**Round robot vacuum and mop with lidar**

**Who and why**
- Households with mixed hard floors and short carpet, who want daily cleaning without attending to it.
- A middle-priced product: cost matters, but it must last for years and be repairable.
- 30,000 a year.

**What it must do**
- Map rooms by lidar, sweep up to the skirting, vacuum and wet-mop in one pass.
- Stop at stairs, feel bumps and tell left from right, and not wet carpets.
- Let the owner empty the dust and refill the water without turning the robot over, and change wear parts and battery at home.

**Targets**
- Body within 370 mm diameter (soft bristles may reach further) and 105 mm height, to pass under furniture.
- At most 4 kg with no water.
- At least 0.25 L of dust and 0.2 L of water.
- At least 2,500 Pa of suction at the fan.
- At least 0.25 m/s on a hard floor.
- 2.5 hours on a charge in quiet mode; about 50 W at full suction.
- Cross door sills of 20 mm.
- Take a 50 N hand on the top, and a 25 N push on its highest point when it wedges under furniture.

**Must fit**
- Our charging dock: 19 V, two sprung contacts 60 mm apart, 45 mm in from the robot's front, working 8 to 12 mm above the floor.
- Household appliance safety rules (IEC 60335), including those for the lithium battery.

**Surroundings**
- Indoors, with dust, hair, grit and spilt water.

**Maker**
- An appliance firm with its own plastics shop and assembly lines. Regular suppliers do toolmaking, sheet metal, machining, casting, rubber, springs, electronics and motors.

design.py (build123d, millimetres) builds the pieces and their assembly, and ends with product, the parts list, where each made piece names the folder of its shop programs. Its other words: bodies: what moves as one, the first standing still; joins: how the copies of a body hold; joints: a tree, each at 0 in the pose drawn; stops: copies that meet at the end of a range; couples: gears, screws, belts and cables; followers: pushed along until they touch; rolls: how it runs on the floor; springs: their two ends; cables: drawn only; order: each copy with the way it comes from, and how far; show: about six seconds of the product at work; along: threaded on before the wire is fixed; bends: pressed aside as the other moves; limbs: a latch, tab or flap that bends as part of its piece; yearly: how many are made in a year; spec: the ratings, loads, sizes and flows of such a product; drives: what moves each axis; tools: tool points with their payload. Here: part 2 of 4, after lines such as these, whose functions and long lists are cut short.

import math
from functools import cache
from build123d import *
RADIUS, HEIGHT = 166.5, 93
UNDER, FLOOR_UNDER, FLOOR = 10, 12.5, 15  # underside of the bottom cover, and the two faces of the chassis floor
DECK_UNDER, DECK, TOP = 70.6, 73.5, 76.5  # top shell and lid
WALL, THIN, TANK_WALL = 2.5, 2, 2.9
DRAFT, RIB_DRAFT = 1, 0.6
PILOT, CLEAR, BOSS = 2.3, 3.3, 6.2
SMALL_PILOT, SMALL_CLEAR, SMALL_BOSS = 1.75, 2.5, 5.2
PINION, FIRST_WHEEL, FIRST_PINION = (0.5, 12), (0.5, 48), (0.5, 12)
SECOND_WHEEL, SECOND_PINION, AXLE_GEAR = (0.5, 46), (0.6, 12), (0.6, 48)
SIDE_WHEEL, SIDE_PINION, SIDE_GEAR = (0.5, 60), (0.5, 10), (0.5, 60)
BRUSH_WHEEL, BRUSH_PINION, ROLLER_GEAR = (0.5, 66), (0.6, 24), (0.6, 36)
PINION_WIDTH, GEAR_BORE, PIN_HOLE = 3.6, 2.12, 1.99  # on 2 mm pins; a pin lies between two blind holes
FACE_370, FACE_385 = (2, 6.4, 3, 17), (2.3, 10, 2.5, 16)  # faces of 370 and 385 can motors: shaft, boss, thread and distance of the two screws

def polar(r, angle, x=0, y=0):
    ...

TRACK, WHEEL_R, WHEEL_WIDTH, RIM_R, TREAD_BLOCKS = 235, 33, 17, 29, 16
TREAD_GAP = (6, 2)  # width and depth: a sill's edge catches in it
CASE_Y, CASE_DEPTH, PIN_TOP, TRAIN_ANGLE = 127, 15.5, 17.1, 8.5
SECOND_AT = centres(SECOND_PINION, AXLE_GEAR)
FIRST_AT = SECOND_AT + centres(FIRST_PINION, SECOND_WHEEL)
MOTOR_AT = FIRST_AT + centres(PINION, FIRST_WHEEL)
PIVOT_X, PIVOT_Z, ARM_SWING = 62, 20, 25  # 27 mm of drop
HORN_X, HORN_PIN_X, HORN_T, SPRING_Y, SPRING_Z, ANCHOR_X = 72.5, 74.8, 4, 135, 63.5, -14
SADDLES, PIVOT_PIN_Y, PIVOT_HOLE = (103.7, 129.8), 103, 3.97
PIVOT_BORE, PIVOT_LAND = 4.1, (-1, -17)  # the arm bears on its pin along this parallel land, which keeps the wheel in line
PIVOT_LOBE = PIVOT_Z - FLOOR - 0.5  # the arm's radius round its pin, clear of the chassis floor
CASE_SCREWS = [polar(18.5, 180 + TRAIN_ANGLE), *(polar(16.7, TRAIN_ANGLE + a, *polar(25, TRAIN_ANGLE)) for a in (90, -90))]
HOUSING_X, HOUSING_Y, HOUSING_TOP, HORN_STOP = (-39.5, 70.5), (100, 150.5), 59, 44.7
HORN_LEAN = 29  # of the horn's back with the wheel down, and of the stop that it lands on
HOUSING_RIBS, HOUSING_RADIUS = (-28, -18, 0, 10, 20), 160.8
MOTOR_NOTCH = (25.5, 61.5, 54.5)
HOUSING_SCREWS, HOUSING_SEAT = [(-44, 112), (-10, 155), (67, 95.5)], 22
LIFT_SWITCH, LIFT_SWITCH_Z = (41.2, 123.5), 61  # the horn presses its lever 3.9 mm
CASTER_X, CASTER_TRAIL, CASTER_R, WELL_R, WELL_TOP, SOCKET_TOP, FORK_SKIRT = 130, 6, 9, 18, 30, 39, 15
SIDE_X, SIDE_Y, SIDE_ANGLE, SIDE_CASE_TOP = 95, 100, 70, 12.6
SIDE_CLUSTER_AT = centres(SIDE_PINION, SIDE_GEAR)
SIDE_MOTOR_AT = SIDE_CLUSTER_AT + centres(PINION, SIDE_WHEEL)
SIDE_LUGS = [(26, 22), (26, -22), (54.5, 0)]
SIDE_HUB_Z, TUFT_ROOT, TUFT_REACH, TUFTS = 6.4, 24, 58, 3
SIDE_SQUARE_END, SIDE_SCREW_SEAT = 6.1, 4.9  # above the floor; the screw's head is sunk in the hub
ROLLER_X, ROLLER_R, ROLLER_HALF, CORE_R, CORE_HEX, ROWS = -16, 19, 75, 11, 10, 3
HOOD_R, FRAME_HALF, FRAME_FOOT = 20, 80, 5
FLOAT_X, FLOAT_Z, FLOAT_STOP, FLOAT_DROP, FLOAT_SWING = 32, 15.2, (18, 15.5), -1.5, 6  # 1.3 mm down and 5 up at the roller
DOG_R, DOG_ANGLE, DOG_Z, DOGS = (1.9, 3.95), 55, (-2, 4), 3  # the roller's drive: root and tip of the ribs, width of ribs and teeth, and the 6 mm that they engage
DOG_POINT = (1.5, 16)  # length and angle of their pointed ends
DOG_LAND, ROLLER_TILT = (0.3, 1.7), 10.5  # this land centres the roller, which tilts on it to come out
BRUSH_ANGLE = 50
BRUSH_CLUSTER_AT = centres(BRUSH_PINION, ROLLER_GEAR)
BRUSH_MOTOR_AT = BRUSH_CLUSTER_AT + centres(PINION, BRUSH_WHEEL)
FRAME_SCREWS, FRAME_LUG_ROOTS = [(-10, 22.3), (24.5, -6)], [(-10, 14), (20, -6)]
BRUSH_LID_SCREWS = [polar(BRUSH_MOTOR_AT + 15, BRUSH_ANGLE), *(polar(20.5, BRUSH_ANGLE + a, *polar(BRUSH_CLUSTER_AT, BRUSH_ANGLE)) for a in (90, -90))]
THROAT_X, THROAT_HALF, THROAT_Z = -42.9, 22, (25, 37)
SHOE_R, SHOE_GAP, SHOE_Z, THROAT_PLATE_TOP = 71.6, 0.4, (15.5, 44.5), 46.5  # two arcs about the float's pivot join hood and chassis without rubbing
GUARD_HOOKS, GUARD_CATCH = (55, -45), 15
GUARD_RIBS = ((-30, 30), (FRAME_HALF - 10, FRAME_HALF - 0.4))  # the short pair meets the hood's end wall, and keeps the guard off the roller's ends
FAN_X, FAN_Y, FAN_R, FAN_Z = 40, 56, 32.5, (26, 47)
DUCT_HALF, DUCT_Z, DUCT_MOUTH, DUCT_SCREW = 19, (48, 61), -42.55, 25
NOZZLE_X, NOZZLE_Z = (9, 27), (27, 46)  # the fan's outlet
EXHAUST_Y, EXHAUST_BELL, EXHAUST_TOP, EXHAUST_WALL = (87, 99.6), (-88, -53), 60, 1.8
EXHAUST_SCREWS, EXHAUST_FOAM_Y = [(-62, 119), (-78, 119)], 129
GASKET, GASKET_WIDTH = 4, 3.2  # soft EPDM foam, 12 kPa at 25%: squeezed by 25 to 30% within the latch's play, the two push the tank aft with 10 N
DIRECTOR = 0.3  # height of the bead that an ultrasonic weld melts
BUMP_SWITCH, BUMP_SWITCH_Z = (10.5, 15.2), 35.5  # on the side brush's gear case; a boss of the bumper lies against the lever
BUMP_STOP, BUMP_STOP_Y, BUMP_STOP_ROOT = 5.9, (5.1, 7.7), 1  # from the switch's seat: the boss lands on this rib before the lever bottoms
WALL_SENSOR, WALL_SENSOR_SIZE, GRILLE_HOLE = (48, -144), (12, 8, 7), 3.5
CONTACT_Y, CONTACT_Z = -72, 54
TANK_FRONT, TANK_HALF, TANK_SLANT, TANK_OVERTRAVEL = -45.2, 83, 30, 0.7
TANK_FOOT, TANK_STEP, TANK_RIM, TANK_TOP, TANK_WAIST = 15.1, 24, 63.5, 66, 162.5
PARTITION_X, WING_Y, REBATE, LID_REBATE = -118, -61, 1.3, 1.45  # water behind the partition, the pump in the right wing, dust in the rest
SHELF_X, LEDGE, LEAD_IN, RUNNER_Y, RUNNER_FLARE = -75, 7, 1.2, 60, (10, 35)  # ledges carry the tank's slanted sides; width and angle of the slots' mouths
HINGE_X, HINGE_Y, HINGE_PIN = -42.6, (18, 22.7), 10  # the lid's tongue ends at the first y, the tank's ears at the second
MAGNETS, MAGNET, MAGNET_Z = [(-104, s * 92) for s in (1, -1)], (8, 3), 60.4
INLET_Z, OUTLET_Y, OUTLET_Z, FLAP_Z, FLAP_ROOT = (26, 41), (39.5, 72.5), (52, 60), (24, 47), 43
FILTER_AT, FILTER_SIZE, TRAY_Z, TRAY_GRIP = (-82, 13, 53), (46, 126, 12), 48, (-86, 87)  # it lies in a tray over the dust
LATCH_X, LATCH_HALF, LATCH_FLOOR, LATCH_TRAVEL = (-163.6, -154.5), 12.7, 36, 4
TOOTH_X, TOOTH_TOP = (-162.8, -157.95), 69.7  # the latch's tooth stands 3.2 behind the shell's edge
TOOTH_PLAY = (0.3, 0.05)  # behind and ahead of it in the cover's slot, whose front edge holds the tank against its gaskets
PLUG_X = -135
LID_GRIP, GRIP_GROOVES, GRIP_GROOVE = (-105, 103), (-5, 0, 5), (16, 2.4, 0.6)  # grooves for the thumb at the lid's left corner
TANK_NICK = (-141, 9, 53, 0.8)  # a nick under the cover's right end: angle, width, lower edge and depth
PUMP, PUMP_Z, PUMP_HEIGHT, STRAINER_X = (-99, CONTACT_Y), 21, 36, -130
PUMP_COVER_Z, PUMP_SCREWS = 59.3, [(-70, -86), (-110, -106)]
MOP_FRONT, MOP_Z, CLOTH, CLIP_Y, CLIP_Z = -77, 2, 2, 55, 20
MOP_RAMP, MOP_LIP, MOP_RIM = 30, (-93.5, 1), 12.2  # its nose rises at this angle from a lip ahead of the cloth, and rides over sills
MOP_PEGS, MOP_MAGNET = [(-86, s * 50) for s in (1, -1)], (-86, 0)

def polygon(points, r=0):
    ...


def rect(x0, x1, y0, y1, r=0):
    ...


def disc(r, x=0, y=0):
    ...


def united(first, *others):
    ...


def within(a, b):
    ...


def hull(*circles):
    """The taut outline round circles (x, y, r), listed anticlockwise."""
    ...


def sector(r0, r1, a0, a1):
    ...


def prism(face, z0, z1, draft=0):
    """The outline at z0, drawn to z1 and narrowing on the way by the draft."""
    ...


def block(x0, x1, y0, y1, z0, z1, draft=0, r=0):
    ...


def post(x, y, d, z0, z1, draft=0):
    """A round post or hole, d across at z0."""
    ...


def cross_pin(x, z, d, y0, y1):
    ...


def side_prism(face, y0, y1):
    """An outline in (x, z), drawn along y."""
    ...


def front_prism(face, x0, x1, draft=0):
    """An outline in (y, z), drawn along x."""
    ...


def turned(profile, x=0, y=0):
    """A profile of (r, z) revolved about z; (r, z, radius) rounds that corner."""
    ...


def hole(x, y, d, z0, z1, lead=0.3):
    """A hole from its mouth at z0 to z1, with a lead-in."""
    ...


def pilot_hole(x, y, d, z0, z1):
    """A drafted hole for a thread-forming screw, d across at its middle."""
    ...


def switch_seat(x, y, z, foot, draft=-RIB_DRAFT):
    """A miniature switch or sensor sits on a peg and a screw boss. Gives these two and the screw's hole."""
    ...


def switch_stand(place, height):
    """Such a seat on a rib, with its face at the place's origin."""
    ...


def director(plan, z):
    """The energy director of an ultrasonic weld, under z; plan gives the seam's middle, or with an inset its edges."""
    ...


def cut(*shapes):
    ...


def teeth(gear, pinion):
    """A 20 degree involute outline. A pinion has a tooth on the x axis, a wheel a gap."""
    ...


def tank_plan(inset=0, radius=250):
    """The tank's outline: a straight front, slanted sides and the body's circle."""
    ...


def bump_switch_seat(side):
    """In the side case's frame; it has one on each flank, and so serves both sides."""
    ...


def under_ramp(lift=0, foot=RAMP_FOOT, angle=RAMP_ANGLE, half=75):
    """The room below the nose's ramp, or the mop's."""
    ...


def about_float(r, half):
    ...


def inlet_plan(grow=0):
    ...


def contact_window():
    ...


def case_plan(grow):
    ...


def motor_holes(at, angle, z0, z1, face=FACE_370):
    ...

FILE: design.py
def make_wheel_case(side=-1):
    """Gear case and suspension arm in one: motor plate, bearing seat, pivot tube, and the horn for spring, stop and lift switch."""
    pivot, horn, reach = (PIVOT_X, PIVOT_Z - WHEEL_R), (HORN_X, SPRING_Z - WHEEL_R), SPRING_Y - CASE_Y + 3.2
    pins = [polar(at, TRAIN_ANGLE) for at in (FIRST_AT, SECOND_AT)]
    with BuildPart() as case:
        add([prism(case_plan(2.1), 0, CASE_DEPTH, RIB_DRAFT), prism(hull((*pivot, PIVOT_LOBE), (*horn, 4), (*polar(MOTOR_AT, TRAIN_ANGLE), 8)), 0, WALL),
             prism(hull((PIVOT_X - 0.5, 2, 6), (*horn, 3.9), (*polar(MOTOR_AT, TRAIN_ANGLE), 7.9)), 1, HORN_T, DRAFT),
             *(post(x, y, SMALL_BOSS + 0.3, 0, CASE_DEPTH, RIB_DRAFT) for x, y in CASE_SCREWS), post(HORN_PIN_X, horn[1], 4.1, 0, reach, RIB_DRAFT),
             block(HORN_PIN_X, HORN_PIN_X + 3.2, horn[1] - 1, horn[1] + 1, reach - 1.8, reach),  # keeps the spring's hook on
             post(0, 0, 15.4, 1, -7.5, DRAFT), post(*pivot, 8.8, 1, -20, RIB_DRAFT)])
        cut(prism(case_plan(0), WALL, CASE_DEPTH + 1, -RIB_DRAFT))
        add([post(x, y, 4.2, WALL - 1, WALL + 0.6) for x, y in pins])
        cut(post(0, 0, 11.6, WALL, -3, 3), post(0, 0, 10.9, 0, -6), post(0, 0, 8.4, -5, -8),  # seat of a 685 bearing, pressed
            turned([(0, WALL), (2.45, WALL), (2.16, WALL - 0.3), *((PIVOT_BORE / 2, z) for z in PIVOT_LAND), (2.16, -19.7), (2.45, -20), (0, -20)], *pivot), *(hole(x, y, PIN_HOLE, WALL + 0.6, 0.9) for x, y in pins),
            *(pilot_hole(x, y, SMALL_PILOT, CASE_DEPTH, WALL) for x, y in CASE_SCREWS), *motor_holes(MOTOR_AT, TRAIN_ANGLE, 0, WALL))
        if side > 0:
            mirror(about=Plane.XZ, mode=Mode.REPLACE)
    return case.part


def make_wheel_case_lid(side=-1):
    first, second = (polar(at, TRAIN_ANGLE) for at in (FIRST_AT, SECOND_AT))
    with BuildPart() as lid:
        add(prism(united(case_plan(1.9), *(disc(SMALL_BOSS / 2, x, y) for x, y in CASE_SCREWS)), CASE_DEPTH, CASE_DEPTH + THIN))
        lap = case_plan(0).cut(case_plan(-1.2), rect(-30, 11, -30, 30)).faces()[0]  # laps into the case and keeps the grease in
        add([prism(lap, CASE_DEPTH + 1, CASE_DEPTH - 1.2), post(*first, 4.6, CASE_DEPTH + 1, 10.8, DRAFT), *(post(x, y, 4.6, CASE_DEPTH + 1, PIN_TOP + 1.2) for x, y in (first, second))])
        cut(hole(*first, 2.05, 10.8, PIN_TOP), hole(*second, 2.05, CASE_DEPTH, PIN_TOP), hole(0, 0, 4.65, CASE_DEPTH, CASE_DEPTH + THIN),
            *(post(x, y, SMALL_CLEAR, CASE_DEPTH, CASE_DEPTH + THIN) for x, y in CASE_SCREWS))
        if side > 0:
            mirror(about=Plane.XZ, mode=Mode.REPLACE)
    return lid.part


def make_pinion(shaft=FACE_370[0]):  # pressed on a motor's knurled shaft
    with BuildPart() as gear:
        add(prism(teeth(PINION, True), 0, PINION_WIDTH))
        cut(hole(0, 0, shaft - 0.06, 0, PINION_WIDTH, 0.2))
    return gear.part


def make_brush_pinion():
    return make_pinion(FACE_385[0])


def cluster(wheel, pinion, wheel_z, pinion_z, sleeve=None):
    """A wheel and a pinion in one moulding, running on a 2 mm pin."""
    with BuildPart() as gear:
        add([prism(teeth(wheel, False), *wheel_z), prism(teeth(pinion, True), *pinion_z), *([post(0, 0, 3.9, *sleeve)] if sleeve else [])])
        cut(post(0, 0, GEAR_BORE, 0, 20))
    return gear.part


def make_first_gear():
    return cluster(FIRST_WHEEL, FIRST_PINION, (3.3, 6.3), (6.3, 10.6))


def make_second_gear():
    return cluster(SECOND_WHEEL, SECOND_PINION, (7, 10), (10, 15.3), (3.3, 7))


def make_axle_gear():
    with BuildPart() as gear:
        add([prism(teeth(AXLE_GEAR, False), 10.6, 15.1), post(0, 0, 9, 11, 0.5, RIB_DRAFT)])
        cut(turned([(4.6, 15.1), (4.7, 12.9), (11.5, 12.9), (11.6, 15.1)]), turned([(0, 0.5), (2.9, 0.5), (2.65, 0.8), (2.55, 8.2), (2.48, 8.6), (2.48, 16), (0, 16)]))
    return gear.part


AXLE_PROFILE = [(0, -17), (2, -17), (2.25, -16.5), (2.25, -6.6), (2.5, -6), (2.5, -1), (3.3, -1), (3.3, 0.5), (2.5, 0.5), (2.5, 14.6), (2.25, 15.2), (2.25, 17.1), (2, 17.5), (0, 17.5)]


def make_axle():  # knurled for the hub and for its gear
    with BuildPart() as axle:
        add(turned(AXLE_PROFILE))
    return axle.part


def tyre_keys():
    """Gaps in the hub's ridge, which the tyre fills."""
    return [prism(sector(RIM_R, RIM_R + 1.5, a - 5, a + 5), -1.5, 1.5) for a in range(30, 390, 60)]


def make_wheel_hub():  # centred on the tread; z is outboard
    half = WHEEL_WIDTH / 2
    with BuildPart() as hub:
        add(turned([(0, -8), (4.4, -8), (4.5, -2), (26.6, -2), (26.8, -half), (RIM_R - 0.15, -half), (RIM_R, -1.5), (RIM_R + 1, -1.5), (RIM_R + 1, 1.5), (RIM_R, 1.5), (RIM_R - 0.15, half),
                    (26.8, half), (26.6, 0.5), (3.4, 0.5), (3.35, 2.9), (0, 2.9)]))
        add([Rot(0, 0, a) * block(4, 27.2, -0.8, 0.8, -1, -7, DRAFT) for a in range(0, 360, 60)])
        cut(hole(0, 0, 4.44, 2.9, -8, 0.2), *tyre_keys())
    return hub.part


def make_tyre():  # a ring stretched over the hub's ridge, moulded 2% smaller than it sits; its gaps run right across
    half, step, (gap, depth) = WHEEL_WIDTH / 2, 360 / TREAD_BLOCKS, TREAD_GAP
    with BuildPart() as tyre:
        add(turned([(RIM_R - 0.15, -half), (WHEEL_R - 0.9, -half), (WHEEL_R - 0.1, 1 - half), (WHEEL_R, 0), (WHEEL_R - 0.1, half - 1), (WHEEL_R - 0.9, half), (RIM_R - 0.15, half),
                    (RIM_R, 1.5), (RIM_R + 1, 1.5), (RIM_R + 1, -1.5), (RIM_R, -1.5)]))
        add(tyre_keys())
        cut(*(Rot(0, 0, (k + 0.5) * step) * block(WHEEL_R - depth, WHEEL_R + 1, -gap / 2, gap / 2, 0, s * (half + 1), -DRAFT) for k in range(TREAD_BLOCKS) for s in (1, -1)))
    return tyre.part


def make_wheel_housing(side=-1):
    """Covers wheel and arm. It carries the spring's anchor, the lift switch and both stops."""
    (x0, x1), (y0, y1), (switch_x, switch_y), under = HOUSING_X, HOUSING_Y, LIFT_SWITCH, HOUSING_TOP - THIN
    plan = lambda inset: within(rect(x0 + inset, x1 - inset, y0 + inset, y1 - inset, 4 - inset), disc(HOUSING_RADIUS - inset))
    arch = lambda inset: cross_pin(0, WHEEL_R, 2 * (WHEEL_R + 3.8 - inset), 100, 135) & block(-40, 40, 105 + inset, 130 - inset, under - inset / 2 + 0.5, 75, 2)
    stop = side_prism(polygon([(switch_x, under), (HORN_STOP, under), (HORN_STOP + THIN * math.tan(math.radians(HORN_LEAN)), HOUSING_TOP), (switch_x, HOUSING_TOP)]), y0, y1)
    with BuildPart() as housing:
        add([prism(plan(0), FLOOR, HOUSING_TOP, RIB_DRAFT), arch(0), post(ANCHOR_X, SPRING_Y, 4.1, HOUSING_TOP - 1, DECK_UNDER - 0.8, RIB_DRAFT),  # the deck keeps the hook on
             block(ANCHOR_X - 16, ANCHOR_X, SPRING_Y - 1, SPRING_Y + 1, HOUSING_TOP - 1, SPRING_Z - 1, DRAFT), block(switch_x - 2.4, switch_x + 2.4, switch_y - 6, switch_y + 5, HOUSING_TOP - 1, LIFT_SWITCH_Z, DRAFT)])
        for x, y in HOUSING_SCREWS:
            add(prism(hull((x, y, 4), (min(max(x, x0 + 5), x1 - 5), min(max(y, y0 + 5), y1 - 5), 4)), HOUSING_SEAT, HOUSING_SEAT + THIN))
        add([block(x - 1, x + 1, y1 - 1.5, y1 + 3, FLOOR, HOUSING_TOP - 6, RIB_DRAFT) for x in HOUSING_RIBS])
        cut(prism(plan(WALL), FLOOR, under, RIB_DRAFT), arch(THIN), *(post(x, y, CLEAR, HOUSING_SEAT, HOUSING_SEAT + THIN) for x, y in HOUSING_SCREWS),
            block(*MOTOR_NOTCH[:2], y0 - 1, y0 + 4, FLOOR - 1, MOTOR_NOTCH[2], RIB_DRAFT),
            block(HORN_STOP, x1 + 2, CASE_Y - 0.6, CASE_Y + HORN_T + 0.6, HOUSING_TOP, FLOOR - 1, -RIB_DRAFT).cut(stop))
        add(block(-1, 1, CASE_Y + 3.5, y1 - 2, under + 1, WHEEL_R + 17.95, DRAFT))  # the arm carries the robot on this rib
        add(block(PIVOT_X + 0.5, x1 - 1.5, PIVOT_PIN_Y + 32, PIVOT_PIN_Y + 34.4, under + 1, PIVOT_Z - 3, RIB_DRAFT))  # keeps the pivot pin in
        add(block(x0 + 1.5, 0.5, SPRING_Y - 0.9, SPRING_Y + 0.9, under + 1, under - 4, DRAFT))  # stiffens the roof under the spring's anchor
        seat, pilot = switch_seat(*LIFT_SWITCH, LIFT_SWITCH_Z, LIFT_SWITCH_Z - 7.8, RIB_DRAFT)
        add(seat)
        cut(pilot)
        if side < 0:
            mirror(about=Plane.XZ, mode=Mode.REPLACE)
            (x, y), (length, width, _) = WALL_SENSOR, WALL_SENSOR_SIZE  # two ribs locate the wall sensor
            add([block(x + e * (length / 2 + 0.15), x + e * (length / 2 + 1.5), y - width / 2 + 1, y + width / 2, HOUSING_TOP - 1, HOUSING_TOP + THIN) for e in (1, -1)])
    return housing.part


def coil(outer, wire, length):
    with BuildPart() as spring:
        with BuildSketch():
            Circle(outer / 2)
            Circle(outer / 2 - wire, mode=Mode.SUBTRACT)
        extrude(amount=length)
    return spring.part


WHEEL_SPRING, LATCH_SPRING = (5.6, 0.7, HORN_PIN_X - ANCHOR_X - 4), (5, 0.45, TANK_RIM - 2.3 - LATCH_FLOOR)  # outer, wire, fitted length


def make_wheel_spring():  # drawn without the two hooks that go round anchor and horn pin
    return coil(*WHEEL_SPRING)


# ---------------------------------------------------------------- caster
def make_caster_fork():  # origin on the swivel axis, on the floor
    top = WELL_TOP - WALL - 0.1
    with BuildPart() as fork:
        add(turned([(0, top), (5, top), (5.5, top - 0.8), (WELL_R - 1.3, top - 0.8, 2), (WELL_R - 1, FORK_SKIRT), (WELL_R - 2.8, FORK_SKIRT), (WELL_R - 3.1, top - 2.8), (4.2, top - 2.8), (4.1, 19), (0, 19)]))
        add([side_prism(hull((-CASTER_TRAIL, CASTER_R, 4), (3, top - 2, 4), (-6.4, top - 2, 4)), s * 5, s * 10) & block(-20, 20, s * 6.1, s * 8.7, top - 2, 0, RIB_DRAFT) for s in (1, -1)])
        cut(hole(0, 0, 3.94, top, 18), cross_pin(-CASTER_TRAIL, CASTER_R, 2.94, -10, 10))
    return fork.part


def make_caster_roller():
    with BuildPart() as roller:
        add(turned([(1.6, -6), (3.6, -6), (3.7, -1.2), (6.4, -1.2), (6.5, -5.6), (CASTER_R - 0.9, -5.6), (CASTER_R, 0), (CASTER_R - 0.9, 5.6), (6.5, 5.6), (6.4, 1.2), (3.7, 1.2), (3.6, 6), (1.6, 6)]))
    return roller.part


STEM_PROFILE = [(0, 19.2), (1.7, 19.2), (2, 19.7), (2, SOCKET_TOP + 0.2), (3.5, SOCKET_TOP + 0.2), (3.5, SOCKET_TOP + 1.3), (3.1, SOCKET_TOP + 1.7), (0, SOCKET_TOP + 1.7)]


def make_caster_stem():
    with BuildPart() as stem:
        add(turned(STEM_PROFILE))
    return stem.part


# ---------------------------------------------------------------- side brushes
def side_plan(grow):
    return hull((0, 0, 16.3 + grow), (SIDE_CLUSTER_AT, -0.1, 16.3 + grow), (SIDE_MOTOR_AT, 0, 12.4 + grow), (SIDE_CLUSTER_AT, 0.1, 16.3 + grow))


def bump_stop(side):
    return bump_switch_seat(side) * block(-BUMP_STOP, BUMP_STOP, *BUMP_STOP_Y, 0, FLOOR + SIDE_CASE_TOP - 1 - BUMP_SWITCH_Z, -RIB_DRAFT)


def make_side_case():
    under = SIDE_CASE_TOP - THIN
    with BuildPart() as case:
        add(prism(united(side_plan(2.1), *(hull((x, y, 3.8), (min(x, SIDE_MOTOR_AT), y / 2, 3.8)) for x, y in SIDE_LUGS)), under, SIDE_CASE_TOP))
        add(prism(side_plan(2.1), under, 0.1, RIB_DRAFT))
        cut(prism(side_plan(0), 0, under, RIB_DRAFT), prism(side_plan(0.9), 0, THIN, DRAFT))
        add([post(0, 0, 3.8, under + 1, 3.5, RIB_DRAFT), post(SIDE_CLUSTER_AT, 0, 4.6, SIDE_CASE_TOP + 0.7, 9.6, DRAFT)])  # journal of the output gear, boss for the pin
        add([bump_stop(s) for s in (1, -1)])
        for shapes, pilot in (switch_stand(bump_switch_seat(s), BUMP_SWITCH_Z - FLOOR - under - 1) for s in (1, -1)):
            add(shapes)
            cut(pilot)
        ribs = case.faces().filter_by(lambda face: face.bounding_box().max.Z > SIDE_CASE_TOP + THIN)
        fillet(ribs.edges().filter_by(Plane.XY).filter_by_position(Axis.Z, SIDE_CASE_TOP - 0.05, SIDE_CASE_TOP + 0.05), BUMP_STOP_ROOT)
        cut(hole(SIDE_CLUSTER_AT, 0, 2.05, 9.6, 12.1), *motor_holes(SIDE_MOTOR_AT, 0, under, SIDE_CASE_TOP), *(post(x, y, CLEAR, under, SIDE_CASE_TOP) for x, y in SIDE_LUGS))
    return case.part


def make_side_base():
    with BuildPart() as base:
        add([prism(side_plan(0.8), 0, THIN), post(0, 0, 11.8, 1, UNDER - FLOOR, DRAFT), post(0, 0, 11, 1, THIN + 0.3), post(SIDE_CLUSTER_AT, 0, 4, 1, THIN + 0.3)])
        cut(turned([(0, THIN + 0.3), (4.4, THIN + 0.3), (4.12, THIN), (4.1, 0), (4.17, -6), (0, -6)]), hole(SIDE_CLUSTER_AT, 0, PIN_HOLE, THIN + 0.3, -1, 0.2))
    return base.part


def make_side_cluster():
    return cluster(SIDE_WHEEL, SIDE_PINION, (6.4, 9.4), (2.4, 6.4))


def make_side_gear():  # output gear, shaft and square in one
    with BuildPart() as gear:
        add([prism(teeth(SIDE_GEAR, False), 2.4, 5.9), post(0, 0, 8, 3, -5.6), block(-2.6, 2.6, -2.6, 2.6, -5, SIDE_SQUARE_END - FLOOR, RIB_DRAFT, 0.6)])
        cut(post(0, 0, 3.95, 5.9, 3.35, RIB_DRAFT), post(0, 0, 2.8, 4, -1.5, RIB_DRAFT), pilot_hole(0, 0, SMALL_PILOT, SIDE_SQUARE_END - FLOOR, -1))
    return gear.part


def make_side_brush_hub():  # origin at the height of the tufts' roots; moulded over them, and domed to ride over a step
    with BuildPart() as hub:
        add(turned([(0, -3.5), (4.2, -3.5, 5), (9.5, 0), (8.6, 3, 0.8), (0, 3)]))
        add([Rot(0, 0, k * 360 / TUFTS) * Rot(0, 90, 0) * post(0, 0, 5.6, 6, TUFT_ROOT, 1.5) for k in range(TUFTS)])
        cut(block(-2.62, 2.62, -2.62, 2.62, 3, SIDE_SQUARE_END - SIDE_HUB_Z, RIB_DRAFT, 0.6), post(0, 0, SMALL_CLEAR, -3, 0), post(0, 0, 4.7, -3.5, SIDE_SCREW_SEAT - SIDE_HUB_Z, DRAFT),
            *(Rot(0, 0, k * 360 / TUFTS) * Rot(0, 90, 0) * post(0, 0, 3, 14, TUFT_ROOT) for k in range(TUFTS)))
    return hub.part


def make_tuft():
    with BuildPart() as tuft:
        add(Rot(0, 90, 0) * post(0, 0, 3, 14, TUFT_ROOT + 3))
        for k in range(-2, 3):
            root, tip = Vector(TUFT_ROOT + 1, 0.45 * k, 0.55 * (-1) ** k), Vector(TUFT_REACH, 2 * k, 0.9 + 0.4 * (-1) ** k - SIDE_HUB_Z)
            add(Solid.make_cylinder(0.42, (tip - root).length, Plane(root, z_dir=tip - root)))
    return tuft.part


# ---------------------------------------------------------------- main brush
def hood_plan(r):
    """The hood's section in (x, z): a half round on two drafted legs."""
    flank = r + (ROLLER_R - FRAME_FOOT) * math.tan(math.radians(DRAFT))
    arc = [polar(r, a, ROLLER_X, ROLLER_R) for a in (DRAFT, 90, 180 - DRAFT)]
    feet = [(ROLLER_X - flank, FRAME_FOOT), (ROLLER_X + flank, FRAME_FOOT)]
    return Face(Wire([Edge.make_three_point_arc(*arc), Edge.make_line(arc[2], feet[0]), Edge.make_line(*feet), Edge.make_line(feet[1], arc[0])]))


def float_arm_plan():
    """Its lower edge meets the bottom cover, which is the float's lower stop."""
    return hull((4, FLOAT_Z + 0.68, 2.65), (FLOAT_X, FLOAT_Z, 2.65), (1, 23.5, 2.65))


def throat_plan(grow):
    return rect(-THROAT_HALF - grow, THROAT_HALF + grow, THROAT_Z[0] - grow, THROAT_Z[1] + grow, 2 + grow)


def bearing_block_plan(gap):
    r, foot = 6.5 + gap, FRAME_FOOT - ROLLER_R + 0.05 - gap
    return united(disc(r), polygon([(-r, 0), (-r - 0.25, foot), (r + 0.25, foot), (r, 0)]))


def make_brush_frame():
    outer, end = HOOD_R + THIN, FRAME_HALF + WALL
    drafted = lambda y0, y1: block(-60, 60, y0, y1, FRAME_FOOT, 50, RIB_DRAFT)
    with BuildPart() as frame:
        add([side_prism(hood_plan(outer), -FRAME_HALF, end) & drafted(-90, end), side_prism(float_arm_plan(), FRAME_HALF - 1, end) & drafted(FRAME_HALF - 0.2, end),
             *(shape & about_float(SHOE_R, 40) for shape in (front_prism(throat_plan(1.8), THROAT_X, ROLLER_X - 6, -RIB_DRAFT), block(THROAT_X, -31.9, -THROAT_HALF - 4.2, THROAT_HALF + 4.2, *SHOE_Z, RIB_DRAFT))),
             *(cross_pin(x, z, 5, FRAME_HALF - 6.5, FRAME_HALF + 1) for x, z in ((FLOAT_X, FLOAT_Z), FLOAT_STOP)),
             *(block(ROLLER_X - outer - 1.2, ROLLER_X + outer + 1.2, y - 7, y + 7, FRAME_FOOT, GUARD_CATCH, RIB_DRAFT) for y in GUARD_HOOKS),  # ledges for the guard's latches
             *(side_prism(Pos(ROLLER_X, ROLLER_R) * hull((*screw, SMALL_BOSS / 2), (*root, SMALL_BOSS / 2 + 0.2)), -FRAME_HALF, 10 - FRAME_HALF)
               & drafted(-90, 9.5 - FRAME_HALF) for screw, root in zip(FRAME_SCREWS, FRAME_LUG_ROOTS))])
        cut(side_prism(hood_plan(HOOD_R), -90, end) & drafted(-95, FRAME_HALF - 0.1), front_prism(throat_plan(0), THROAT_X, ROLLER_X - 6, RIB_DRAFT),
            side_prism(Pos(ROLLER_X, ROLLER_R) * bearing_block_plan(0.1), FRAME_HALF - 2, end + 1),
            *(cross_pin(ROLLER_X + x, ROLLER_R + y, SMALL_PILOT, -FRAME_HALF, 8 - FRAME_HALF) for x, y in FRAME_SCREWS))
    return frame.part


def brush_case_plan(grow):
    (cx, cy), motor = polar(BRUSH_CLUSTER_AT, BRUSH_ANGLE), polar(BRUSH_MOTOR_AT, BRUSH_ANGLE)
    return hull((0, 0, 12 + grow), (cx, cy, 17.8 + grow), (*motor, 12.4 + grow), (cx, cy, 17.8 + grow))


def make_brush_case():
    """Gear case, end wall and right pivot arm of the brush frame."""
    here, pin = Pos(-ROLLER_X, -ROLLER_R), polar(BRUSH_CLUSTER_AT, BRUSH_ANGLE)
    with BuildPart() as case:
        add([prism(here * hood_plan(HOOD_R + THIN), 0, WALL), prism(here * float_arm_plan(), 0, WALL), *(post(x, y, 6.4, 0, WALL) for x, y in FRAME_SCREWS),
             prism(brush_case_plan(2.1), 0, CASE_DEPTH, RIB_DRAFT), *(post(x, y, SMALL_BOSS + 0.3, 0, CASE_DEPTH, RIB_DRAFT) for x, y in BRUSH_LID_SCREWS),
             post(FLOAT_X - ROLLER_X, FLOAT_Z - ROLLER_R, 5.06, 1, -6.5, RIB_DRAFT)])
        cut(prism(brush_case_plan(0), WALL, CASE_DEPTH + 1, -RIB_DRAFT))
        add([post(0, 0, 20, WALL - 1, 6, DRAFT), post(*pin, 5.4, WALL - 1, 6.3, DRAFT)])
        cut(post(0, 0, 16.3, 6, 4, 4), post(0, 0, 15.9, 5, 1), post(0, 0, 13, 0, 2), hole(*pin, PIN_HOLE, 6.3, 1),  # seat of a 688 bearing, pressed
            *(pilot_hole(x, y, SMALL_PILOT, CASE_DEPTH, WALL) for x, y in BRUSH_LID_SCREWS), *(post(x, y, SMALL_CLEAR, 0, WALL) for x, y in FRAME_SCREWS), *motor_holes(BRUSH_MOTOR_AT, BRUSH_ANGLE, 0, WALL, FACE_385))
    return case.part


def make_brush_case_lid():
    pin = polar(BRUSH_CLUSTER_AT, BRUSH_ANGLE)
    with BuildPart() as lid:
        add(prism(united(brush_case_plan(1.9), *(disc(SMALL_BOSS / 2, x, y) for x, y in BRUSH_LID_SCREWS)), CASE_DEPTH, CASE_DEPTH + THIN))
        add([prism(brush_case_plan(0).cut(brush_case_plan(-1.2)).faces()[0], CASE_DEPTH + 1, CASE_DEPTH - 0.7), post(*pin, 5, PIN_TOP + 1.2, CASE_DEPTH - 0.8, DRAFT),
             post(*polar(-2.6, BRUSH_ANGLE), 3.4, CASE_DEPTH + 1, 11.3, DRAFT)])  # keeps the roller gear and its bearing in their seat
        cut(hole(*pin, 2.05, CASE_DEPTH - 0.8, PIN_TOP), *(post(x, y, SMALL_CLEAR, CASE_DEPTH, CASE_DEPTH + THIN) for x, y in BRUSH_LID_SCREWS))
    return lid.part


def make_brush_cluster():
    with BuildPart() as gear:
        add([prism(teeth(BRUSH_WHEEL, False), 11.5, 14.5), prism(teeth(BRUSH_PINION, True), 6.5, 11.5)])
        cut(post(0, 0, GEAR_BORE, 0, 20), turned([(2.6, 6.5), (4.9, 6.5), (4.8, 11.8), (2.7, 11.8)]))
    return gear.part


def dogs(r0, r1, width, turn=0):
    """Ribs with radial flanks, toward every second corner of the roller's hexagon."""
    return [sector(r0, r1, a - width / 2, a + width / 2) for a in range(30 + turn, 390 + turn, 360 // DOGS)]


def pointed(face, z0, z1):
    """A rib or tooth of the roller's drive."""
    length, angle = DOG_POINT
    body = prism(face, z0, z1 - math.copysign(length, z1 - z0), RIB_DRAFT)
    end = body.faces().sort_by(Axis.Z)[-1 if z1 > z0 else 0]
    return body.fuse(prism(Pos(0, 0, -end.center().Z) * end, end.center().Z, z1, angle))


def make_roller_gear():  # three ribs drive the roller, with 8 MPa on their flanks in a jam; their tapered tips find the socket and let it swing out
    (root, tip), end, land = DOG_R, *(ROLLER_HALF - FRAME_HALF + z for z in (DOG_Z[0], DOG_LAND[0]))
    star = pointed(united(disc(root), *dogs(root - 0.5, tip + 0.5, DOG_ANGLE)), 1, end) & turned([(0, 1), (tip + 0.06, 1), (tip, land), (tip - 0.7, end), (0, end)])
    with BuildPart() as gear:
        add([prism(teeth(ROLLER_GEAR, False), 6.5, 11), turned([(0, 0.5), (3.98, 0.5), (4.04, 1.6), (4.04, 6), (4.75, 6), (4.85, 7), (0, 7)]), star])
        cut(post(0, 0, 3.6, 11, 2, DRAFT), turned([(4.2, 11), (4.3, 8.8), (8, 8.8), (8.1, 11)]))
    return gear.part


ROW_FOOT = [(CORE_R + 0.5, -0.9), (CORE_R - 1.3, -0.9), (CORE_R - 1.3, -1.9), (CORE_R - 3, -1.9), (CORE_R - 3, 1.9), (CORE_R - 1.3, 1.9), (CORE_R - 1.3, 0.9), (CORE_R + 0.5, 0.9)]


def row_foot(gap):
    return polygon(ROW_FOOT) if not gap else Face(polygon(ROW_FOOT).outer_wire().offset_2d(-gap, Kind.INTERSECTION))


def hexagon(flats):
    return polygon([polar(flats / math.sqrt(3), a) for a in range(30, 390, 60)])


def make_roller_core():  # extruded, with T-slots for flaps and bristle strips in turn
    with BuildPart() as core:
        add(prism(disc(CORE_R).cut(hexagon(CORE_HEX), *(Rot(0, 0, k * 180 / ROWS) * row_foot(0) for k in range(2 * ROWS))).faces()[0], -ROLLER_HALF, ROLLER_HALF))
    return core.part


def make_roller_flap():
    with BuildPart() as flap:
        add(prism(united(row_foot(0.08), polygon([(CORE_R, -0.82), (ROLLER_R - 0.5, -0.4), (ROLLER_R - 0.5, 0.4), (CORE_R, 0.82)])), -ROLLER_HALF, ROLLER_HALF))
    return flap.part


def make_bristle_strip():
    with BuildPart() as strip:
        add(prism(row_foot(0.08), -ROLLER_HALF, ROLLER_HALF))
        add([Pos(0, 0, z) * Rot(0, 90, 0) * post(0, 0, 1.5, CORE_R, ROLLER_R - 0.08, -7) for z in range(5 - ROLLER_HALF, ROLLER_HALF, 5)])
    return strip.part


def roller_cap(nose):
    """A flange that closes the slots, on a hexagon that is pressed into the core; in the frame it cannot back out. z = 0 is the core's end."""
    return [turned([(0, 0), (13.4, 0), (13.4, 1.5), (12.4, WALL), (0, WALL)]), prism(hexagon(CORE_HEX + 0.08), 1, -3), prism(hexagon(CORE_HEX - 0.1), -2, -7, DRAFT), post(0, 0, *nose)]


def make_drive_cap():  # nylon on the gear's acetal; three teeth stand in its flared socket
    floor, mouth, r = DOG_Z[0] - 0.4, DOG_Z[1], DOG_R[1] + 0.1
    socket = turned([(0, floor), (r - 0.03, floor), (r + 0.02, DOG_LAND[1]), (r + 0.68, mouth), (0, mouth)])
    with BuildPart() as cap:
        add(roller_cap((12.6, 1, mouth)))
        cut(socket.cut(*(pointed(tooth, floor - 1, mouth) for tooth in dogs(DOG_R[0] + 0.4, r + 1.5, DOG_ANGLE, 60))), post(0, 0, 5.4, -7, floor - 1.8, DRAFT))
    return cap.part


def make_idler_cap():
    with BuildPart() as cap:
        add(roller_cap((5.6, 1, 3.3)))
        cut(hole(0, 0, 3.94, 3.3, -7, 0.15))
    return cap.part


def make_bearing_block():  # z = 0 is its inboard face
    with BuildPart() as housing:
        add([prism(bearing_block_plan(0), 1, 5.8, RIB_DRAFT), post(0, 0, 19, 0, 1.1)])
        cut(hole(0, 0, 8.9, 0, 4), post(0, 0, 6.5, 3, 4.6), block(-4.4, 4.4, -11.9, -6.9, 5.8, 3, DRAFT, 0.8))  # seat of a 684 bearing, pressed
    return housing.part


def guard_latches():
    """For each latch: the x of its ledge's face, the way outward, and its y."""
    return [(ROLLER_X + s * (HOOD_R + THIN + 1.3), s, y) for s in (1, -1) for y in GUARD_HOOKS]


def guard_hook(x, s, y):
    """Ramps of 30 degrees both ways: each barb clicks on and pulls off with about 15 N."""
    hook = [(0, FRAME_FOOT - 0.5), (1.7, FRAME_FOOT - 0.5), (1.2, GUARD_CATCH + 4), (0.4, GUARD_CATCH + 4), (-0.9, GUARD_CATCH + 1.7), (-0.9, GUARD_CATCH + 1.2), (-0.12, GUARD_CATCH - 0.1)]
    return side_prism(polygon([(x + s * u, z) for u, z in hook]), y - 6, y + 6)


def guard_tab():
    """It leans forward like a ski's tip."""
    x, low = ROLLER_X + HOOD_R + THIN + 2.1, FRAME_FOOT - THIN
    return side_prism(polygon([(x, low), (x + 4.8, low + 3.2), (x + 4.7, low + 4.6), (x + 3.8, low + 4.6), (x + 0.9, FRAME_FOOT), (x, FRAME_FOOT)]), -80, 80)


def make_brush_guard():
    low, reach = FRAME_FOOT - THIN, HOOD_R + THIN + 3.3
    with BuildPart() as guard:
        add(side_prism(polygon([(ROLLER_X - reach, low), (ROLLER_X + reach - 1.2, low), (ROLLER_X + reach, FRAME_FOOT - 0.8), (ROLLER_X + reach, FRAME_FOOT), (ROLLER_X - reach, FRAME_FOOT)]), 0.3 - FRAME_HALF, FRAME_HALF + 4.5))
        cut(block(ROLLER_X - 14.5, ROLLER_X + 14.5, -ROLLER_HALF - 1, ROLLER_HALF + 1, low, FRAME_FOOT, r=2), *(block(x, x - s * 2.6, y - 5.5, y + 5.5, low, FRAME_FOOT) for x, s, y in guard_latches()))
        add([guard_hook(x, s, y) & block(-60, 60, y - 5, y + 5, low, 20, DRAFT) for x, s, y in guard_latches()])
        add([block(ROLLER_X + s * (HOOD_R - 1.6), ROLLER_X + s * (HOOD_R + 0.05), *y, FRAME_FOOT - 1, FRAME_FOOT + THIN) for s in (1, -1) for y in GUARD_RIBS])  # locating ribs
        # Two keys flank the bearing block, and would stand on the gear case if the guard were turned round; a tab at each front latch takes a finger
        add([block(ROLLER_X + s * 7.4, ROLLER_X + s * 12.4, FRAME_HALF + 2.9, FRAME_HALF + 4.5, FRAME_FOOT, GUARD_CATCH - 1, RIB_DRAFT) for s in (1, -1)])
        add([guard_tab() & block(-60, 60, y - 7, y + 7, 10, low, RIB_DRAFT) for y in GUARD_HOOKS])
    return guard.part


def make_guard_lip():  # rubber lip behind the roller
    low = FRAME_FOOT - THIN
    with BuildPart() as lip:
        add(prism(polygon([(-5, low), (0, low), (0, low - 0.8), (1.2, 0.3), (0.4, 0.3), (-1.2, low - 1), (-5, low - 1)]), -ROLLER_HALF, ROLLER_HALF))
    return lip.part


def make_throat_gasket():  # foam on the throat plate, squeezed by the tank
    with BuildPart() as gasket:
        add(prism(inlet_plan(GASKET_WIDTH).cut(inlet_plan()).faces()[0], 0, GASKET))
    return gasket.part

# ---------------------------------------------------------------- air ducts
def duct_plan(inset, mouth=DUCT_MOUTH):
    half = DUCT_HALF - inset
    return united(rect(mouth, FAN_X, FAN_Y - half, FAN_Y + half), disc(half, FAN_X, FAN_Y))


def make_duct():
    with BuildPart() as duct:
        add([prism(duct_plan(0), DUCT_Z[0], DUCT_Z[1] - DIRECTOR, RIB_DRAFT), prism(hull((FAN_X, FAN_Y - DUCT_SCREW, 4), (FAN_X, FAN_Y + DUCT_SCREW, 4)), DUCT_Z[0], DUCT_Z[0] + THIN)])
        cut(prism(duct_plan(2.1, DUCT_MOUTH - 2), DUCT_Z[0] + THIN, DUCT_Z[1], -RIB_DRAFT), post(FAN_X, FAN_Y, 24, DUCT_Z[0], DUCT_Z[0] + THIN),
            *(post(FAN_X, FAN_Y + s * DUCT_SCREW, CLEAR, DUCT_Z[0], DUCT_Z[0] + THIN) for s in (1, -1)))
    return duct.part


def make_duct_cover():  # drawn standing on its energy director, before the weld sinks it
    with BuildPart() as cover:
        add([prism(duct_plan(0.1, DUCT_MOUTH + 0.1), DUCT_Z[1], DUCT_Z[1] + THIN), prism(duct_plan(2.1, DUCT_MOUTH + 4).cut(duct_plan(3.3, DUCT_MOUTH)).faces()[0], DUCT_Z[1] + 1, DUCT_Z[1] - 1.2)])
        add(director(lambda inset: duct_plan(1.1 + inset, DUCT_MOUTH - 5 + inset), DUCT_Z[1]) & block(DUCT_MOUTH + 0.1, 100, 0, 100, *DUCT_Z))
    return cover.part


def make_duct_gasket():  # foam, squeezed by the tank
    with BuildPart() as gasket:
        with BuildSketch():
            RectangleRounded(2 * (DUCT_HALF - 2 + GASKET_WIDTH), 10 + 2 * GASKET_WIDTH, 1 + GASKET_WIDTH)
            RectangleRounded(2 * DUCT_HALF - 4, 10, 1, mode=Mode.SUBTRACT)
        extrude(amount=GASKET)
    return gasket.part


def make_fan_gasket():  # foam, squeezed between fan and duct
    with BuildPart() as gasket:
        with BuildSketch():
            Circle(17.5)
            Circle(12.5, mode=Mode.SUBTRACT)
        extrude(amount=1.5)
    return gasket.part


def exhaust_plan(inset, rim=RADIUS - 3.1):
    """From the fan's nozzle aft between brush bay and wheel housing, along the tank bay, and out in a bell to the vents."""
    (y0, y1), (x0, x1), front = EXHAUST_Y, EXHAUST_BELL, NOZZLE_X[1] + WALL
    corners = [(front, y0), (front, y1 - 7.5), (front - 7.5, y1), (HOUSING_X[0] - 1, y1), (x1, y1 + HOUSING_X[0] - 1 - x1), (x1, 180), (x0, 180), (x0, y0)]
    outline = polygon(corners).cut(tank_plan(-3.4)).faces()[0]
    return within(Face(outline.outer_wire().offset_2d(-inset, Kind.INTERSECTION)) if inset else outline, disc(rim))


def nozzle_notch():
    return block(NOZZLE_X[0] - 0.45, NOZZLE_X[1] + 0.45, EXHAUST_Y[0] - 1, EXHAUST_Y[0] + 3, FLOOR, NOZZLE_Z[1] + 0.1, RIB_DRAFT)


def make_exhaust_duct():  # a tunnel on the chassis floor, 350 mm2 at its narrowest
    with BuildPart() as duct:
        add(prism(exhaust_plan(0), FLOOR, EXHAUST_TOP, RIB_DRAFT))
        cut(prism(exhaust_plan(EXHAUST_WALL, RADIUS + 5), FLOOR, EXHAUST_TOP - EXHAUST_WALL, RIB_DRAFT), nozzle_notch(), *(post(x, y, CLEAR, FLOOR, EXHAUST_TOP) for x, y in EXHAUST_SCREWS))
    return duct.part


def make_exhaust_foam():  # open-cell foam across the bell, against the fan's noise
    with BuildPart() as foam:
        with BuildSketch():
            RectangleRounded(EXHAUST_BELL[1] - EXHAUST_BELL[0] - 2 * EXHAUST_WALL, EXHAUST_TOP - EXHAUST_WALL - FLOOR, 1.5)
        extrude(amount=8)
    return foam.part


# ---------------------------------------------------------------- bin-tank and mop
def tank_body(inset):
    """The tank's outside, or with an inset its room; the lower band steps in, and the foot is chamfered."""
    lean = lambda z: (TANK_RIM - z) * math.tan(math.radians(RIB_DRAFT))
    foot, step = TANK_FOOT + inset, TANK_STEP + inset / 2
    profile = [(0, foot), (TANK_WAIST - inset - 0.1, foot), (TANK_WAIST - inset, step), (RADIUS - inset - lean(step + 3), step + 3), (RADIUS - inset, TANK_RIM), (0, TANK_RIM)]
    sides = prism(tank_plan(inset), TANK_RIM, foot, RIB_DRAFT)
    return (sides if inset else sides.chamfer(LEAD_IN, None, sides.edges().group_by(Axis.Z)[0])) & turned(profile)


def tank_windows():
    """Dirt inlet, air outlet and the window of the pump's contacts, all in the front wall."""
    return [contact_window(), *(front_prism(plan, TANK_FRONT + 1, TANK_FRONT - 4) for plan in (inlet_plan(), rect(*OUTLET_Y, *OUTLET_Z, 2)))]


def hose_hole():
    """In the partition, in line with the contacts' window; it squeezes the hose by a tenth."""
    return front_prism(disc(1.8, CONTACT_Y, CONTACT_Z), PARTITION_X + 3, PARTITION_X - 3)


def clip_recesses():
    return [front_prism(rect(s * CLIP_Y - 7, s * CLIP_Y + 7, CLIP_Z - 1, CLIP_Z + 2.5), -170, -140).cut(post(0, 0, 2 * TANK_WAIST - 2, 0, 40)) for s in (1, -1)]


def bin_plan(inset, y0=-150, y1=150):
    """The room ahead of the partition."""
    return within(tank_plan(inset, RADIUS - inset), rect(PARTITION_X + inset - 1.1, 0, y0, y1))


def dust_plan(inset, r=1):
    plan = bin_plan(inset, y0=WING_Y + inset - 1.1)
    return plan.fillet_2d(r, plan.vertices())


def filter_plan(grow, r=0):
    (x, y, _), (width, length, _) = FILTER_AT, FILTER_SIZE
    return rect(x - width / 2 - grow, x + width / 2 + grow, y - length / 2 - grow, y + length / 2 + grow, r)


def magnet_pocket(x, y, mouth, way):
    return hole(x, y, MAGNET[0] + 0.15, mouth, mouth + way * MAGNET[1], 0.2)


def weld_land():
    """Round the water the rim lies lower, by what the weld melts."""
    return block(-200, PARTITION_X, -150, 150, TANK_RIM - DIRECTOR, TANK_RIM + 1)


def nail_notch():
    """Lets a nail under both ends of the bin's lid, outside its gasket."""
    return block(-104, -90, -130, 130, TANK_RIM - LID_REBATE, TANK_RIM + 1)


def tank_nick():
    angle, width, low, depth = TANK_NICK
    return Rot(0, 0, angle) * block(RADIUS - depth, RADIUS + 2, -width / 2, width / 2, low, TANK_RIM + 1, -RIB_DRAFT)


def make_tank():
    both, floor, wall_x, skin = (1, -1), TANK_FOOT + TANK_WALL, TANK_FRONT - TANK_WALL, tank_body(1)
    ear = side_prism(hull((TANK_FRONT - 1.4, TANK_RIM - 6, 1.1), (HINGE_X, TANK_RIM, 2.4)), -30, 30)
    runner = [(SHELF_X + 1, 1.5), (TANK_FRONT - 6, 1.5), (TANK_FRONT - 3, 0.4)]
    with BuildPart() as tank:
        add(tank_body(0))
        cut(tank_body(TANK_WALL))
        # Walls between 0.26 litre of water, 0.32 of dust and the pump's dry wing, and the latch's housing
        add([block(PARTITION_X - 2.2, PARTITION_X + 2.2, -130, 130, floor - 1, TANK_RIM, RIB_DRAFT) & skin, block(PARTITION_X, 0, WING_Y - 2.2, WING_Y + 2.2, floor - 1, TANK_RIM, RIB_DRAFT) & skin,
             block(-170, LATCH_X[1] + 2.8, -LATCH_HALF - 2.8, LATCH_HALF + 2.8, floor - 1, TANK_RIM, RIB_DRAFT) & skin])
        cut(block(LATCH_X[0] - 0.1, LATCH_X[1] + 0.15, -LATCH_HALF - 0.15, LATCH_HALF + 0.15, LATCH_FLOOR, TANK_RIM + 1, -RIB_DRAFT), block(-170, LATCH_X[0] + 1, -10, 10, LATCH_FLOOR, TANK_RIM + 1, -RIB_DRAFT),
            block(-170, LATCH_X[1] + 0.4, -LATCH_HALF - 0.4, LATCH_HALF + 0.4, TANK_FOOT - 1, LATCH_FLOOR - TANK_WALL, RIB_DRAFT))  # finger grip
        add([block(-170, PARTITION_X - 9, y - 1.2, y + 1.2, floor - 1, TANK_RIM - 6, RIB_DRAFT) & skin for y in (-58, -26, 26, 58)])  # baffles
        # Rests for the filter tray, seats of magnets, pump and pump cover, spring peg, hinge ears, pointed runners and mop pegs
        add([block(x0, x1, y - 1.2, y + 1.2, floor - 1, TRAY_Z, RIB_DRAFT) for y in (-42, 66) for x0, x1 in ((PARTITION_X, PARTITION_X + 6), (wall_x - 4, wall_x + 1))])
        add([*(post(x, y, MAGNET[0] + 2.8, MAGNET_Z - 0.1, floor - 1, -RIB_DRAFT) for x, y in MAGNETS), post(*MOP_MAGNET, MAGNET[0] + 4, floor - 1, floor + THIN, DRAFT),
             post(*PUMP, 9, floor - 1, PUMP_Z, DRAFT), *(post(x, y, 4.6, PUMP_COVER_Z, floor - 1, -RIB_DRAFT) for x, y in PUMP_SCREWS), post(sum(LATCH_X) / 2, 0, 3.8, LATCH_FLOOR - 1, LATCH_FLOOR + 17, RIB_DRAFT),
             *(prism(polygon([(x, s * RUNNER_Y + y) for x, y in runner] + [(x, s * RUNNER_Y - y) for x, y in runner[::-1]]), TANK_FOOT + 0.5, FLOOR_UNDER + 0.3) for s in both),
             *(turned([(0, TANK_FOOT + 1), (1.9, TANK_FOOT + 1), (1.9, TANK_FOOT - 3), (0, TANK_FOOT - 3)], x, y) for x, y in MOP_PEGS),
             *(ear & block(-50, -35, s * (HINGE_Y[0] + 0.25), s * HINGE_Y[1], TANK_TOP, TANK_RIM - 8, RIB_DRAFT) for s in both)])
        cut(*tank_windows(), hose_hole(), *clip_recesses(), hole(*PUMP, 5.1, PUMP_Z, TANK_FOOT), prism(bin_plan(1.1), TANK_RIM - LID_REBATE, TANK_RIM), weld_land(), nail_notch(), tank_nick(),
            *(h for x, y in MAGNETS for h in (magnet_pocket(x, y, MAGNET_Z - 0.1, -1), post(x, y, 7, MAGNET_Z - 1, floor, RIB_DRAFT))), magnet_pocket(*MOP_MAGNET, TANK_FOOT, 1),
            *(pilot_hole(x, y, SMALL_PILOT, PUMP_COVER_Z, PUMP_COVER_Z - 9) for x, y in PUMP_SCREWS), *(cross_pin(HINGE_X, TANK_RIM, PIN_HOLE, s * HINGE_Y[0], s * 30) for s in both))
    return tank.part


def tank_top(x0, x1):
    slab = turned([(0, TANK_RIM), (RADIUS, TANK_RIM), (RADIUS - 0.1, TANK_TOP, 1.5), (0, TANK_TOP)])
    return slab & prism(within(tank_plan(), rect(x0, x1, -150, 150)), TANK_RIM, TANK_TOP)


def plug_plan(grow, tab):
    return hull((PLUG_X, 0, 10.7 + grow), (PLUG_X, tab, 4 + grow))


def make_tank_cover():  # welded over the water; drawn standing on its energy director, before the weld sinks it
    lap = lambda inset: within(disc(RADIUS - TANK_WALL - inset), rect(-200, PARTITION_X - 1.8 - inset, -150, 150))
    latch = lambda inset: rect(-200, LATCH_X[1] + 1.4 + inset, -LATCH_HALF - 1.4 - inset, LATCH_HALF + 1.4 + inset)
    seam = lambda inset: within(disc(RADIUS - TANK_WALL / 2 - inset), rect(-200, PARTITION_X - 0.85 - inset, -150, 150)).cut(latch(inset)).faces()[0]
    with BuildPart() as cover:
        add([tank_top(-200, PARTITION_X), prism(plug_plan(2.3, 17), TANK_RIM + 1, TANK_RIM - REBATE), prism(lap(0.15).cut(lap(1.5), rect(-200, -150, -17, 17)).faces()[0], TANK_RIM + 1, TANK_RIM - 1.5), director(seam, TANK_RIM)])
        cut(prism(plug_plan(0.3, 17), TANK_TOP - REBATE, TANK_TOP), post(PLUG_X, 0, 14, TANK_RIM - 2, TANK_TOP), block(TOOTH_X[0] - TOOTH_PLAY[0], TOOTH_X[1] + TOOTH_PLAY[1], -7.3, 7.3, TANK_RIM - 1, TANK_TOP))
    return cover.part


def make_bin_lid():  # at 90 degrees its tail lies against the tank's front wall
    low = TANK_RIM + TANK_FRONT - HINGE_X
    tongue = polygon([(TANK_FRONT - 1, TANK_RIM), (HINGE_X - 1.4, TANK_RIM), (HINGE_X - 1.3, low + 0.7), (HINGE_X + 0.2, low), (HINGE_X + 5.9, low), (HINGE_X + 6, TANK_RIM), (HINGE_X + 1.3, TANK_RIM), (HINGE_X + 1.2, TANK_TOP), (TANK_FRONT - 1, TANK_TOP)])
    with BuildPart() as lid:
        add([tank_top(PARTITION_X + 0.3, 0), side_prism(tongue, -HINGE_Y[0], HINGE_Y[0]), *(cross_pin(HINGE_X, TANK_RIM, 4.7, s * (HINGE_Y[1] - HINGE_PIN - 1.5), s * HINGE_Y[0]) for s in (1, -1)),
             *(post(x, y, MAGNET[0] + 2.8, TANK_RIM + 1, MAGNET_Z + 0.1, DRAFT) for x, y in MAGNETS),
             *(post(FILTER_AT[0], FILTER_AT[1] + s * (FILTER_SIZE[1] / 2 - 1), 3.6, TANK_RIM + 1, FILTER_AT[2] + FILTER_SIZE[2] / 2 + 0.2, DRAFT) for s in (1, -1))])  # pads keep the filter down
        cut(*(cross_pin(HINGE_X, TANK_RIM, GEAR_BORE, s * (HINGE_Y[1] - HINGE_PIN - 0.5), s * 30) for s in (1, -1)), *(magnet_pocket(x, y, MAGNET_Z + 0.1, 1) for x, y in MAGNETS))
        length, width, depth = GRIP_GROOVE
        cut(*(Pos(*LID_GRIP) * Rot(0, 0, -TANK_SLANT) * block(-length / 2, length / 2, y - width / 2, y + width / 2, TANK_TOP, TANK_TOP - depth, 10, 1) for y in GRIP_GROOVES))
    return lid.part


HINGE_PIN_PROFILE = [(0, 0), (0.7, 0), (1, 0.5), (1, HINGE_PIN), (1.7, HINGE_PIN), (1.7, HINGE_PIN + 0.4), (1.4, HINGE_PIN + 0.7), (0, HINGE_PIN + 0.7)]


def make_hinge_pin():  # knurled under its head, where the tank's ear holds it, and smooth in the lid
    with BuildPart() as pin:
        add(turned(HINGE_PIN_PROFILE))
    return pin.part


def make_lid_gasket():
    with BuildPart() as gasket:
        add(prism(dust_plan(1.25).cut(dust_plan(3.45)).faces()[0], TANK_RIM - 2, TANK_RIM))
    return gasket.part


def grip_plan():
    return rect(TRAY_GRIP[0] - 7, TRAY_GRIP[0] + 7, TRAY_GRIP[1] - 1.1, TRAY_GRIP[1] + 1.1)


def make_filter_tray():  # roofs the dust, and is lifted out by its fin to empty the bin
    (x, y, z), (width, length, height) = FILTER_AT, FILTER_SIZE
    seat, pitch = z - height / 2, (length - 1) / 4
    with BuildPart() as tray:
        add([prism(dust_plan(3.5, 1.5), TRAY_Z, TRAY_Z + THIN), prism(filter_plan(2, 2), TRAY_Z + 1, seat - THIN, DRAFT), prism(grip_plan(), TRAY_Z + 1, TANK_RIM - 3, RIB_DRAFT)])
        cut(prism(filter_plan(0.2), seat, TRAY_Z + THIN), post(*MAGNETS[0], MAGNET[0] + 4, TRAY_Z, TRAY_Z + THIN),
            *(block(x - width / 2 + 1.5, x + width / 2 - 1.5, y + k * pitch + 1, y + (k + 1) * pitch - 1, seat - THIN, seat, r=1) for k in range(-2, 2)))
    return tray.part


def make_filter_seal():  # a sheet of foam on the tray, whose edges wipe the bin's walls, the magnet's post and the filter's frame
    with BuildPart() as seal:
        add(prism(dust_plan(2.45).cut(filter_plan(-0.6), disc(MAGNET[0] / 2 + 0.9, *MAGNETS[0]), grip_plan()).faces()[0], TRAY_Z + THIN, TRAY_Z + THIN + 2))
    return seal.part


def make_pump_cover():  # shuts in pump, wires and contacts
    plan = bin_plan(3.3, y1=WING_Y - 2.2)
    with BuildPart() as cover:
        add([prism(plan.fillet_2d(1.5, plan.vertices()), PUMP_COVER_Z, PUMP_COVER_Z + THIN), turned([(2, PUMP_COVER_Z + 1), (3.5, PUMP_COVER_Z + 1), (3.5, PUMP_Z + PUMP_HEIGHT + 0.05), (2, PUMP_Z + PUMP_HEIGHT + 0.05)], *PUMP)])
        cut(post(*MAGNETS[1], MAGNET[0] + 4, PUMP_COVER_Z, PUMP_COVER_Z + THIN), *(post(x, y, SMALL_CLEAR, PUMP_COVER_Z, PUMP_COVER_Z + THIN) for x, y in PUMP_SCREWS))
    return cover.part


FLAP_PLANE = Plane((TANK_FRONT - TANK_WALL, 0, TANK_RIM), x_dir=(0, -1, 0), z_dir=Vector(-1, 0, 0).rotate(Axis.Y, RIB_DRAFT))  # inside of the front wall


def make_inlet_flap():  # hangs over the inlet from its top edge; the air lifts it, and it keeps the dirt in a bin that is carried
    with BuildPart() as flap:
        add(FLAP_PLANE * block(-THROAT_HALF - 2, THROAT_HALF + 2, FLAP_Z[0] - TANK_RIM, FLAP_Z[1] - TANK_RIM, 0, 0.5, r=2))
    return flap.part


def make_fill_plug():  # squeezed 0.3 a side, with a bead under the cover, a pull tab and a vent
    under = TANK_RIM - REBATE
    with BuildPart() as plug:
        add([prism(plug_plan(0, 13), TANK_TOP - REBATE, TANK_TOP),
             turned([(0, TANK_TOP - 1), (7.3, TANK_TOP - 1), (7.3, under - 0.1), (7.6, under - 0.6), (6.5, under - 2.2), (5.1, under - 2.2), (5, TANK_TOP - 1.8), (0, TANK_TOP - 1.8)], PLUG_X)])
        cut(post(PLUG_X, 0, 1.3, under, TANK_TOP))
    return plug.part


def make_latch():  # pushed down by its button; the tooth's ramp lets the tank click home
    (x0, x1), (back, front), foot, top = LATCH_X, TOOTH_X, LATCH_FLOOR + LATCH_TRAVEL, TANK_RIM - 0.05
    with BuildPart() as latch:
        add([block(x0 + 0.1, x1, -LATCH_HALF, LATCH_HALF, foot, top, RIB_DRAFT, 0.8), block(-RADIUS + 0.3, x0 + 1, -9.7, 9.7, foot, top - 8, RIB_DRAFT, 0.8),
             side_prism(polygon([(back - 0.05, top - 1), (front, top - 1), (front - 0.05, TANK_TOP + 0.3), (back + 0.6, TOOTH_TOP), (back + 0.03, TOOTH_TOP)]), -8, 8) & block(-170, -150, -7, 7, top - 1, 72, DRAFT)])
        cut(block(x0 + 1.6, x1 - 1.5, 1.6 - LATCH_HALF, LATCH_HALF - 1.6, foot, TANK_RIM - 2.3, RIB_DRAFT, 0.5), block(-RADIUS + 1.9, x0 + 3, -8.1, 8.1, foot, top - 9.6, RIB_DRAFT, 0.5))
    return latch.part


def make_latch_spring():  # the turret has one too
    return coil(*LATCH_SPRING)


def mop_plan(inset):
    return within(tank_plan(0.8 + inset, TANK_WAIST + 2 - inset), rect(-200, MOP_FRONT - inset, -150, 150))


def clip_frame(s):
    return Rot(0, 0, 180 - s * math.degrees(math.asin(CLIP_Y / TANK_WAIST)))


def mop_clip():
    """Ramps both ways: each barb clicks on and pulls off with about 14 N."""
    hook = [(0.2, MOP_Z + WALL), (2.2, MOP_Z + WALL), (1.8, CLIP_Z + 2.3), (0.8, CLIP_Z + 2.3), (-0.8, CLIP_Z + 0.2), (-0.8, CLIP_Z - 0.2), (0.05, CLIP_Z - 1.05)]
    return side_prism(polygon([(TANK_WAIST + u, z) for u, z in hook]), -6, 6)


def under_mop_ramp(lift=0):
    return under_ramp(lift, MOP_LIP, MOP_RAMP, 130)
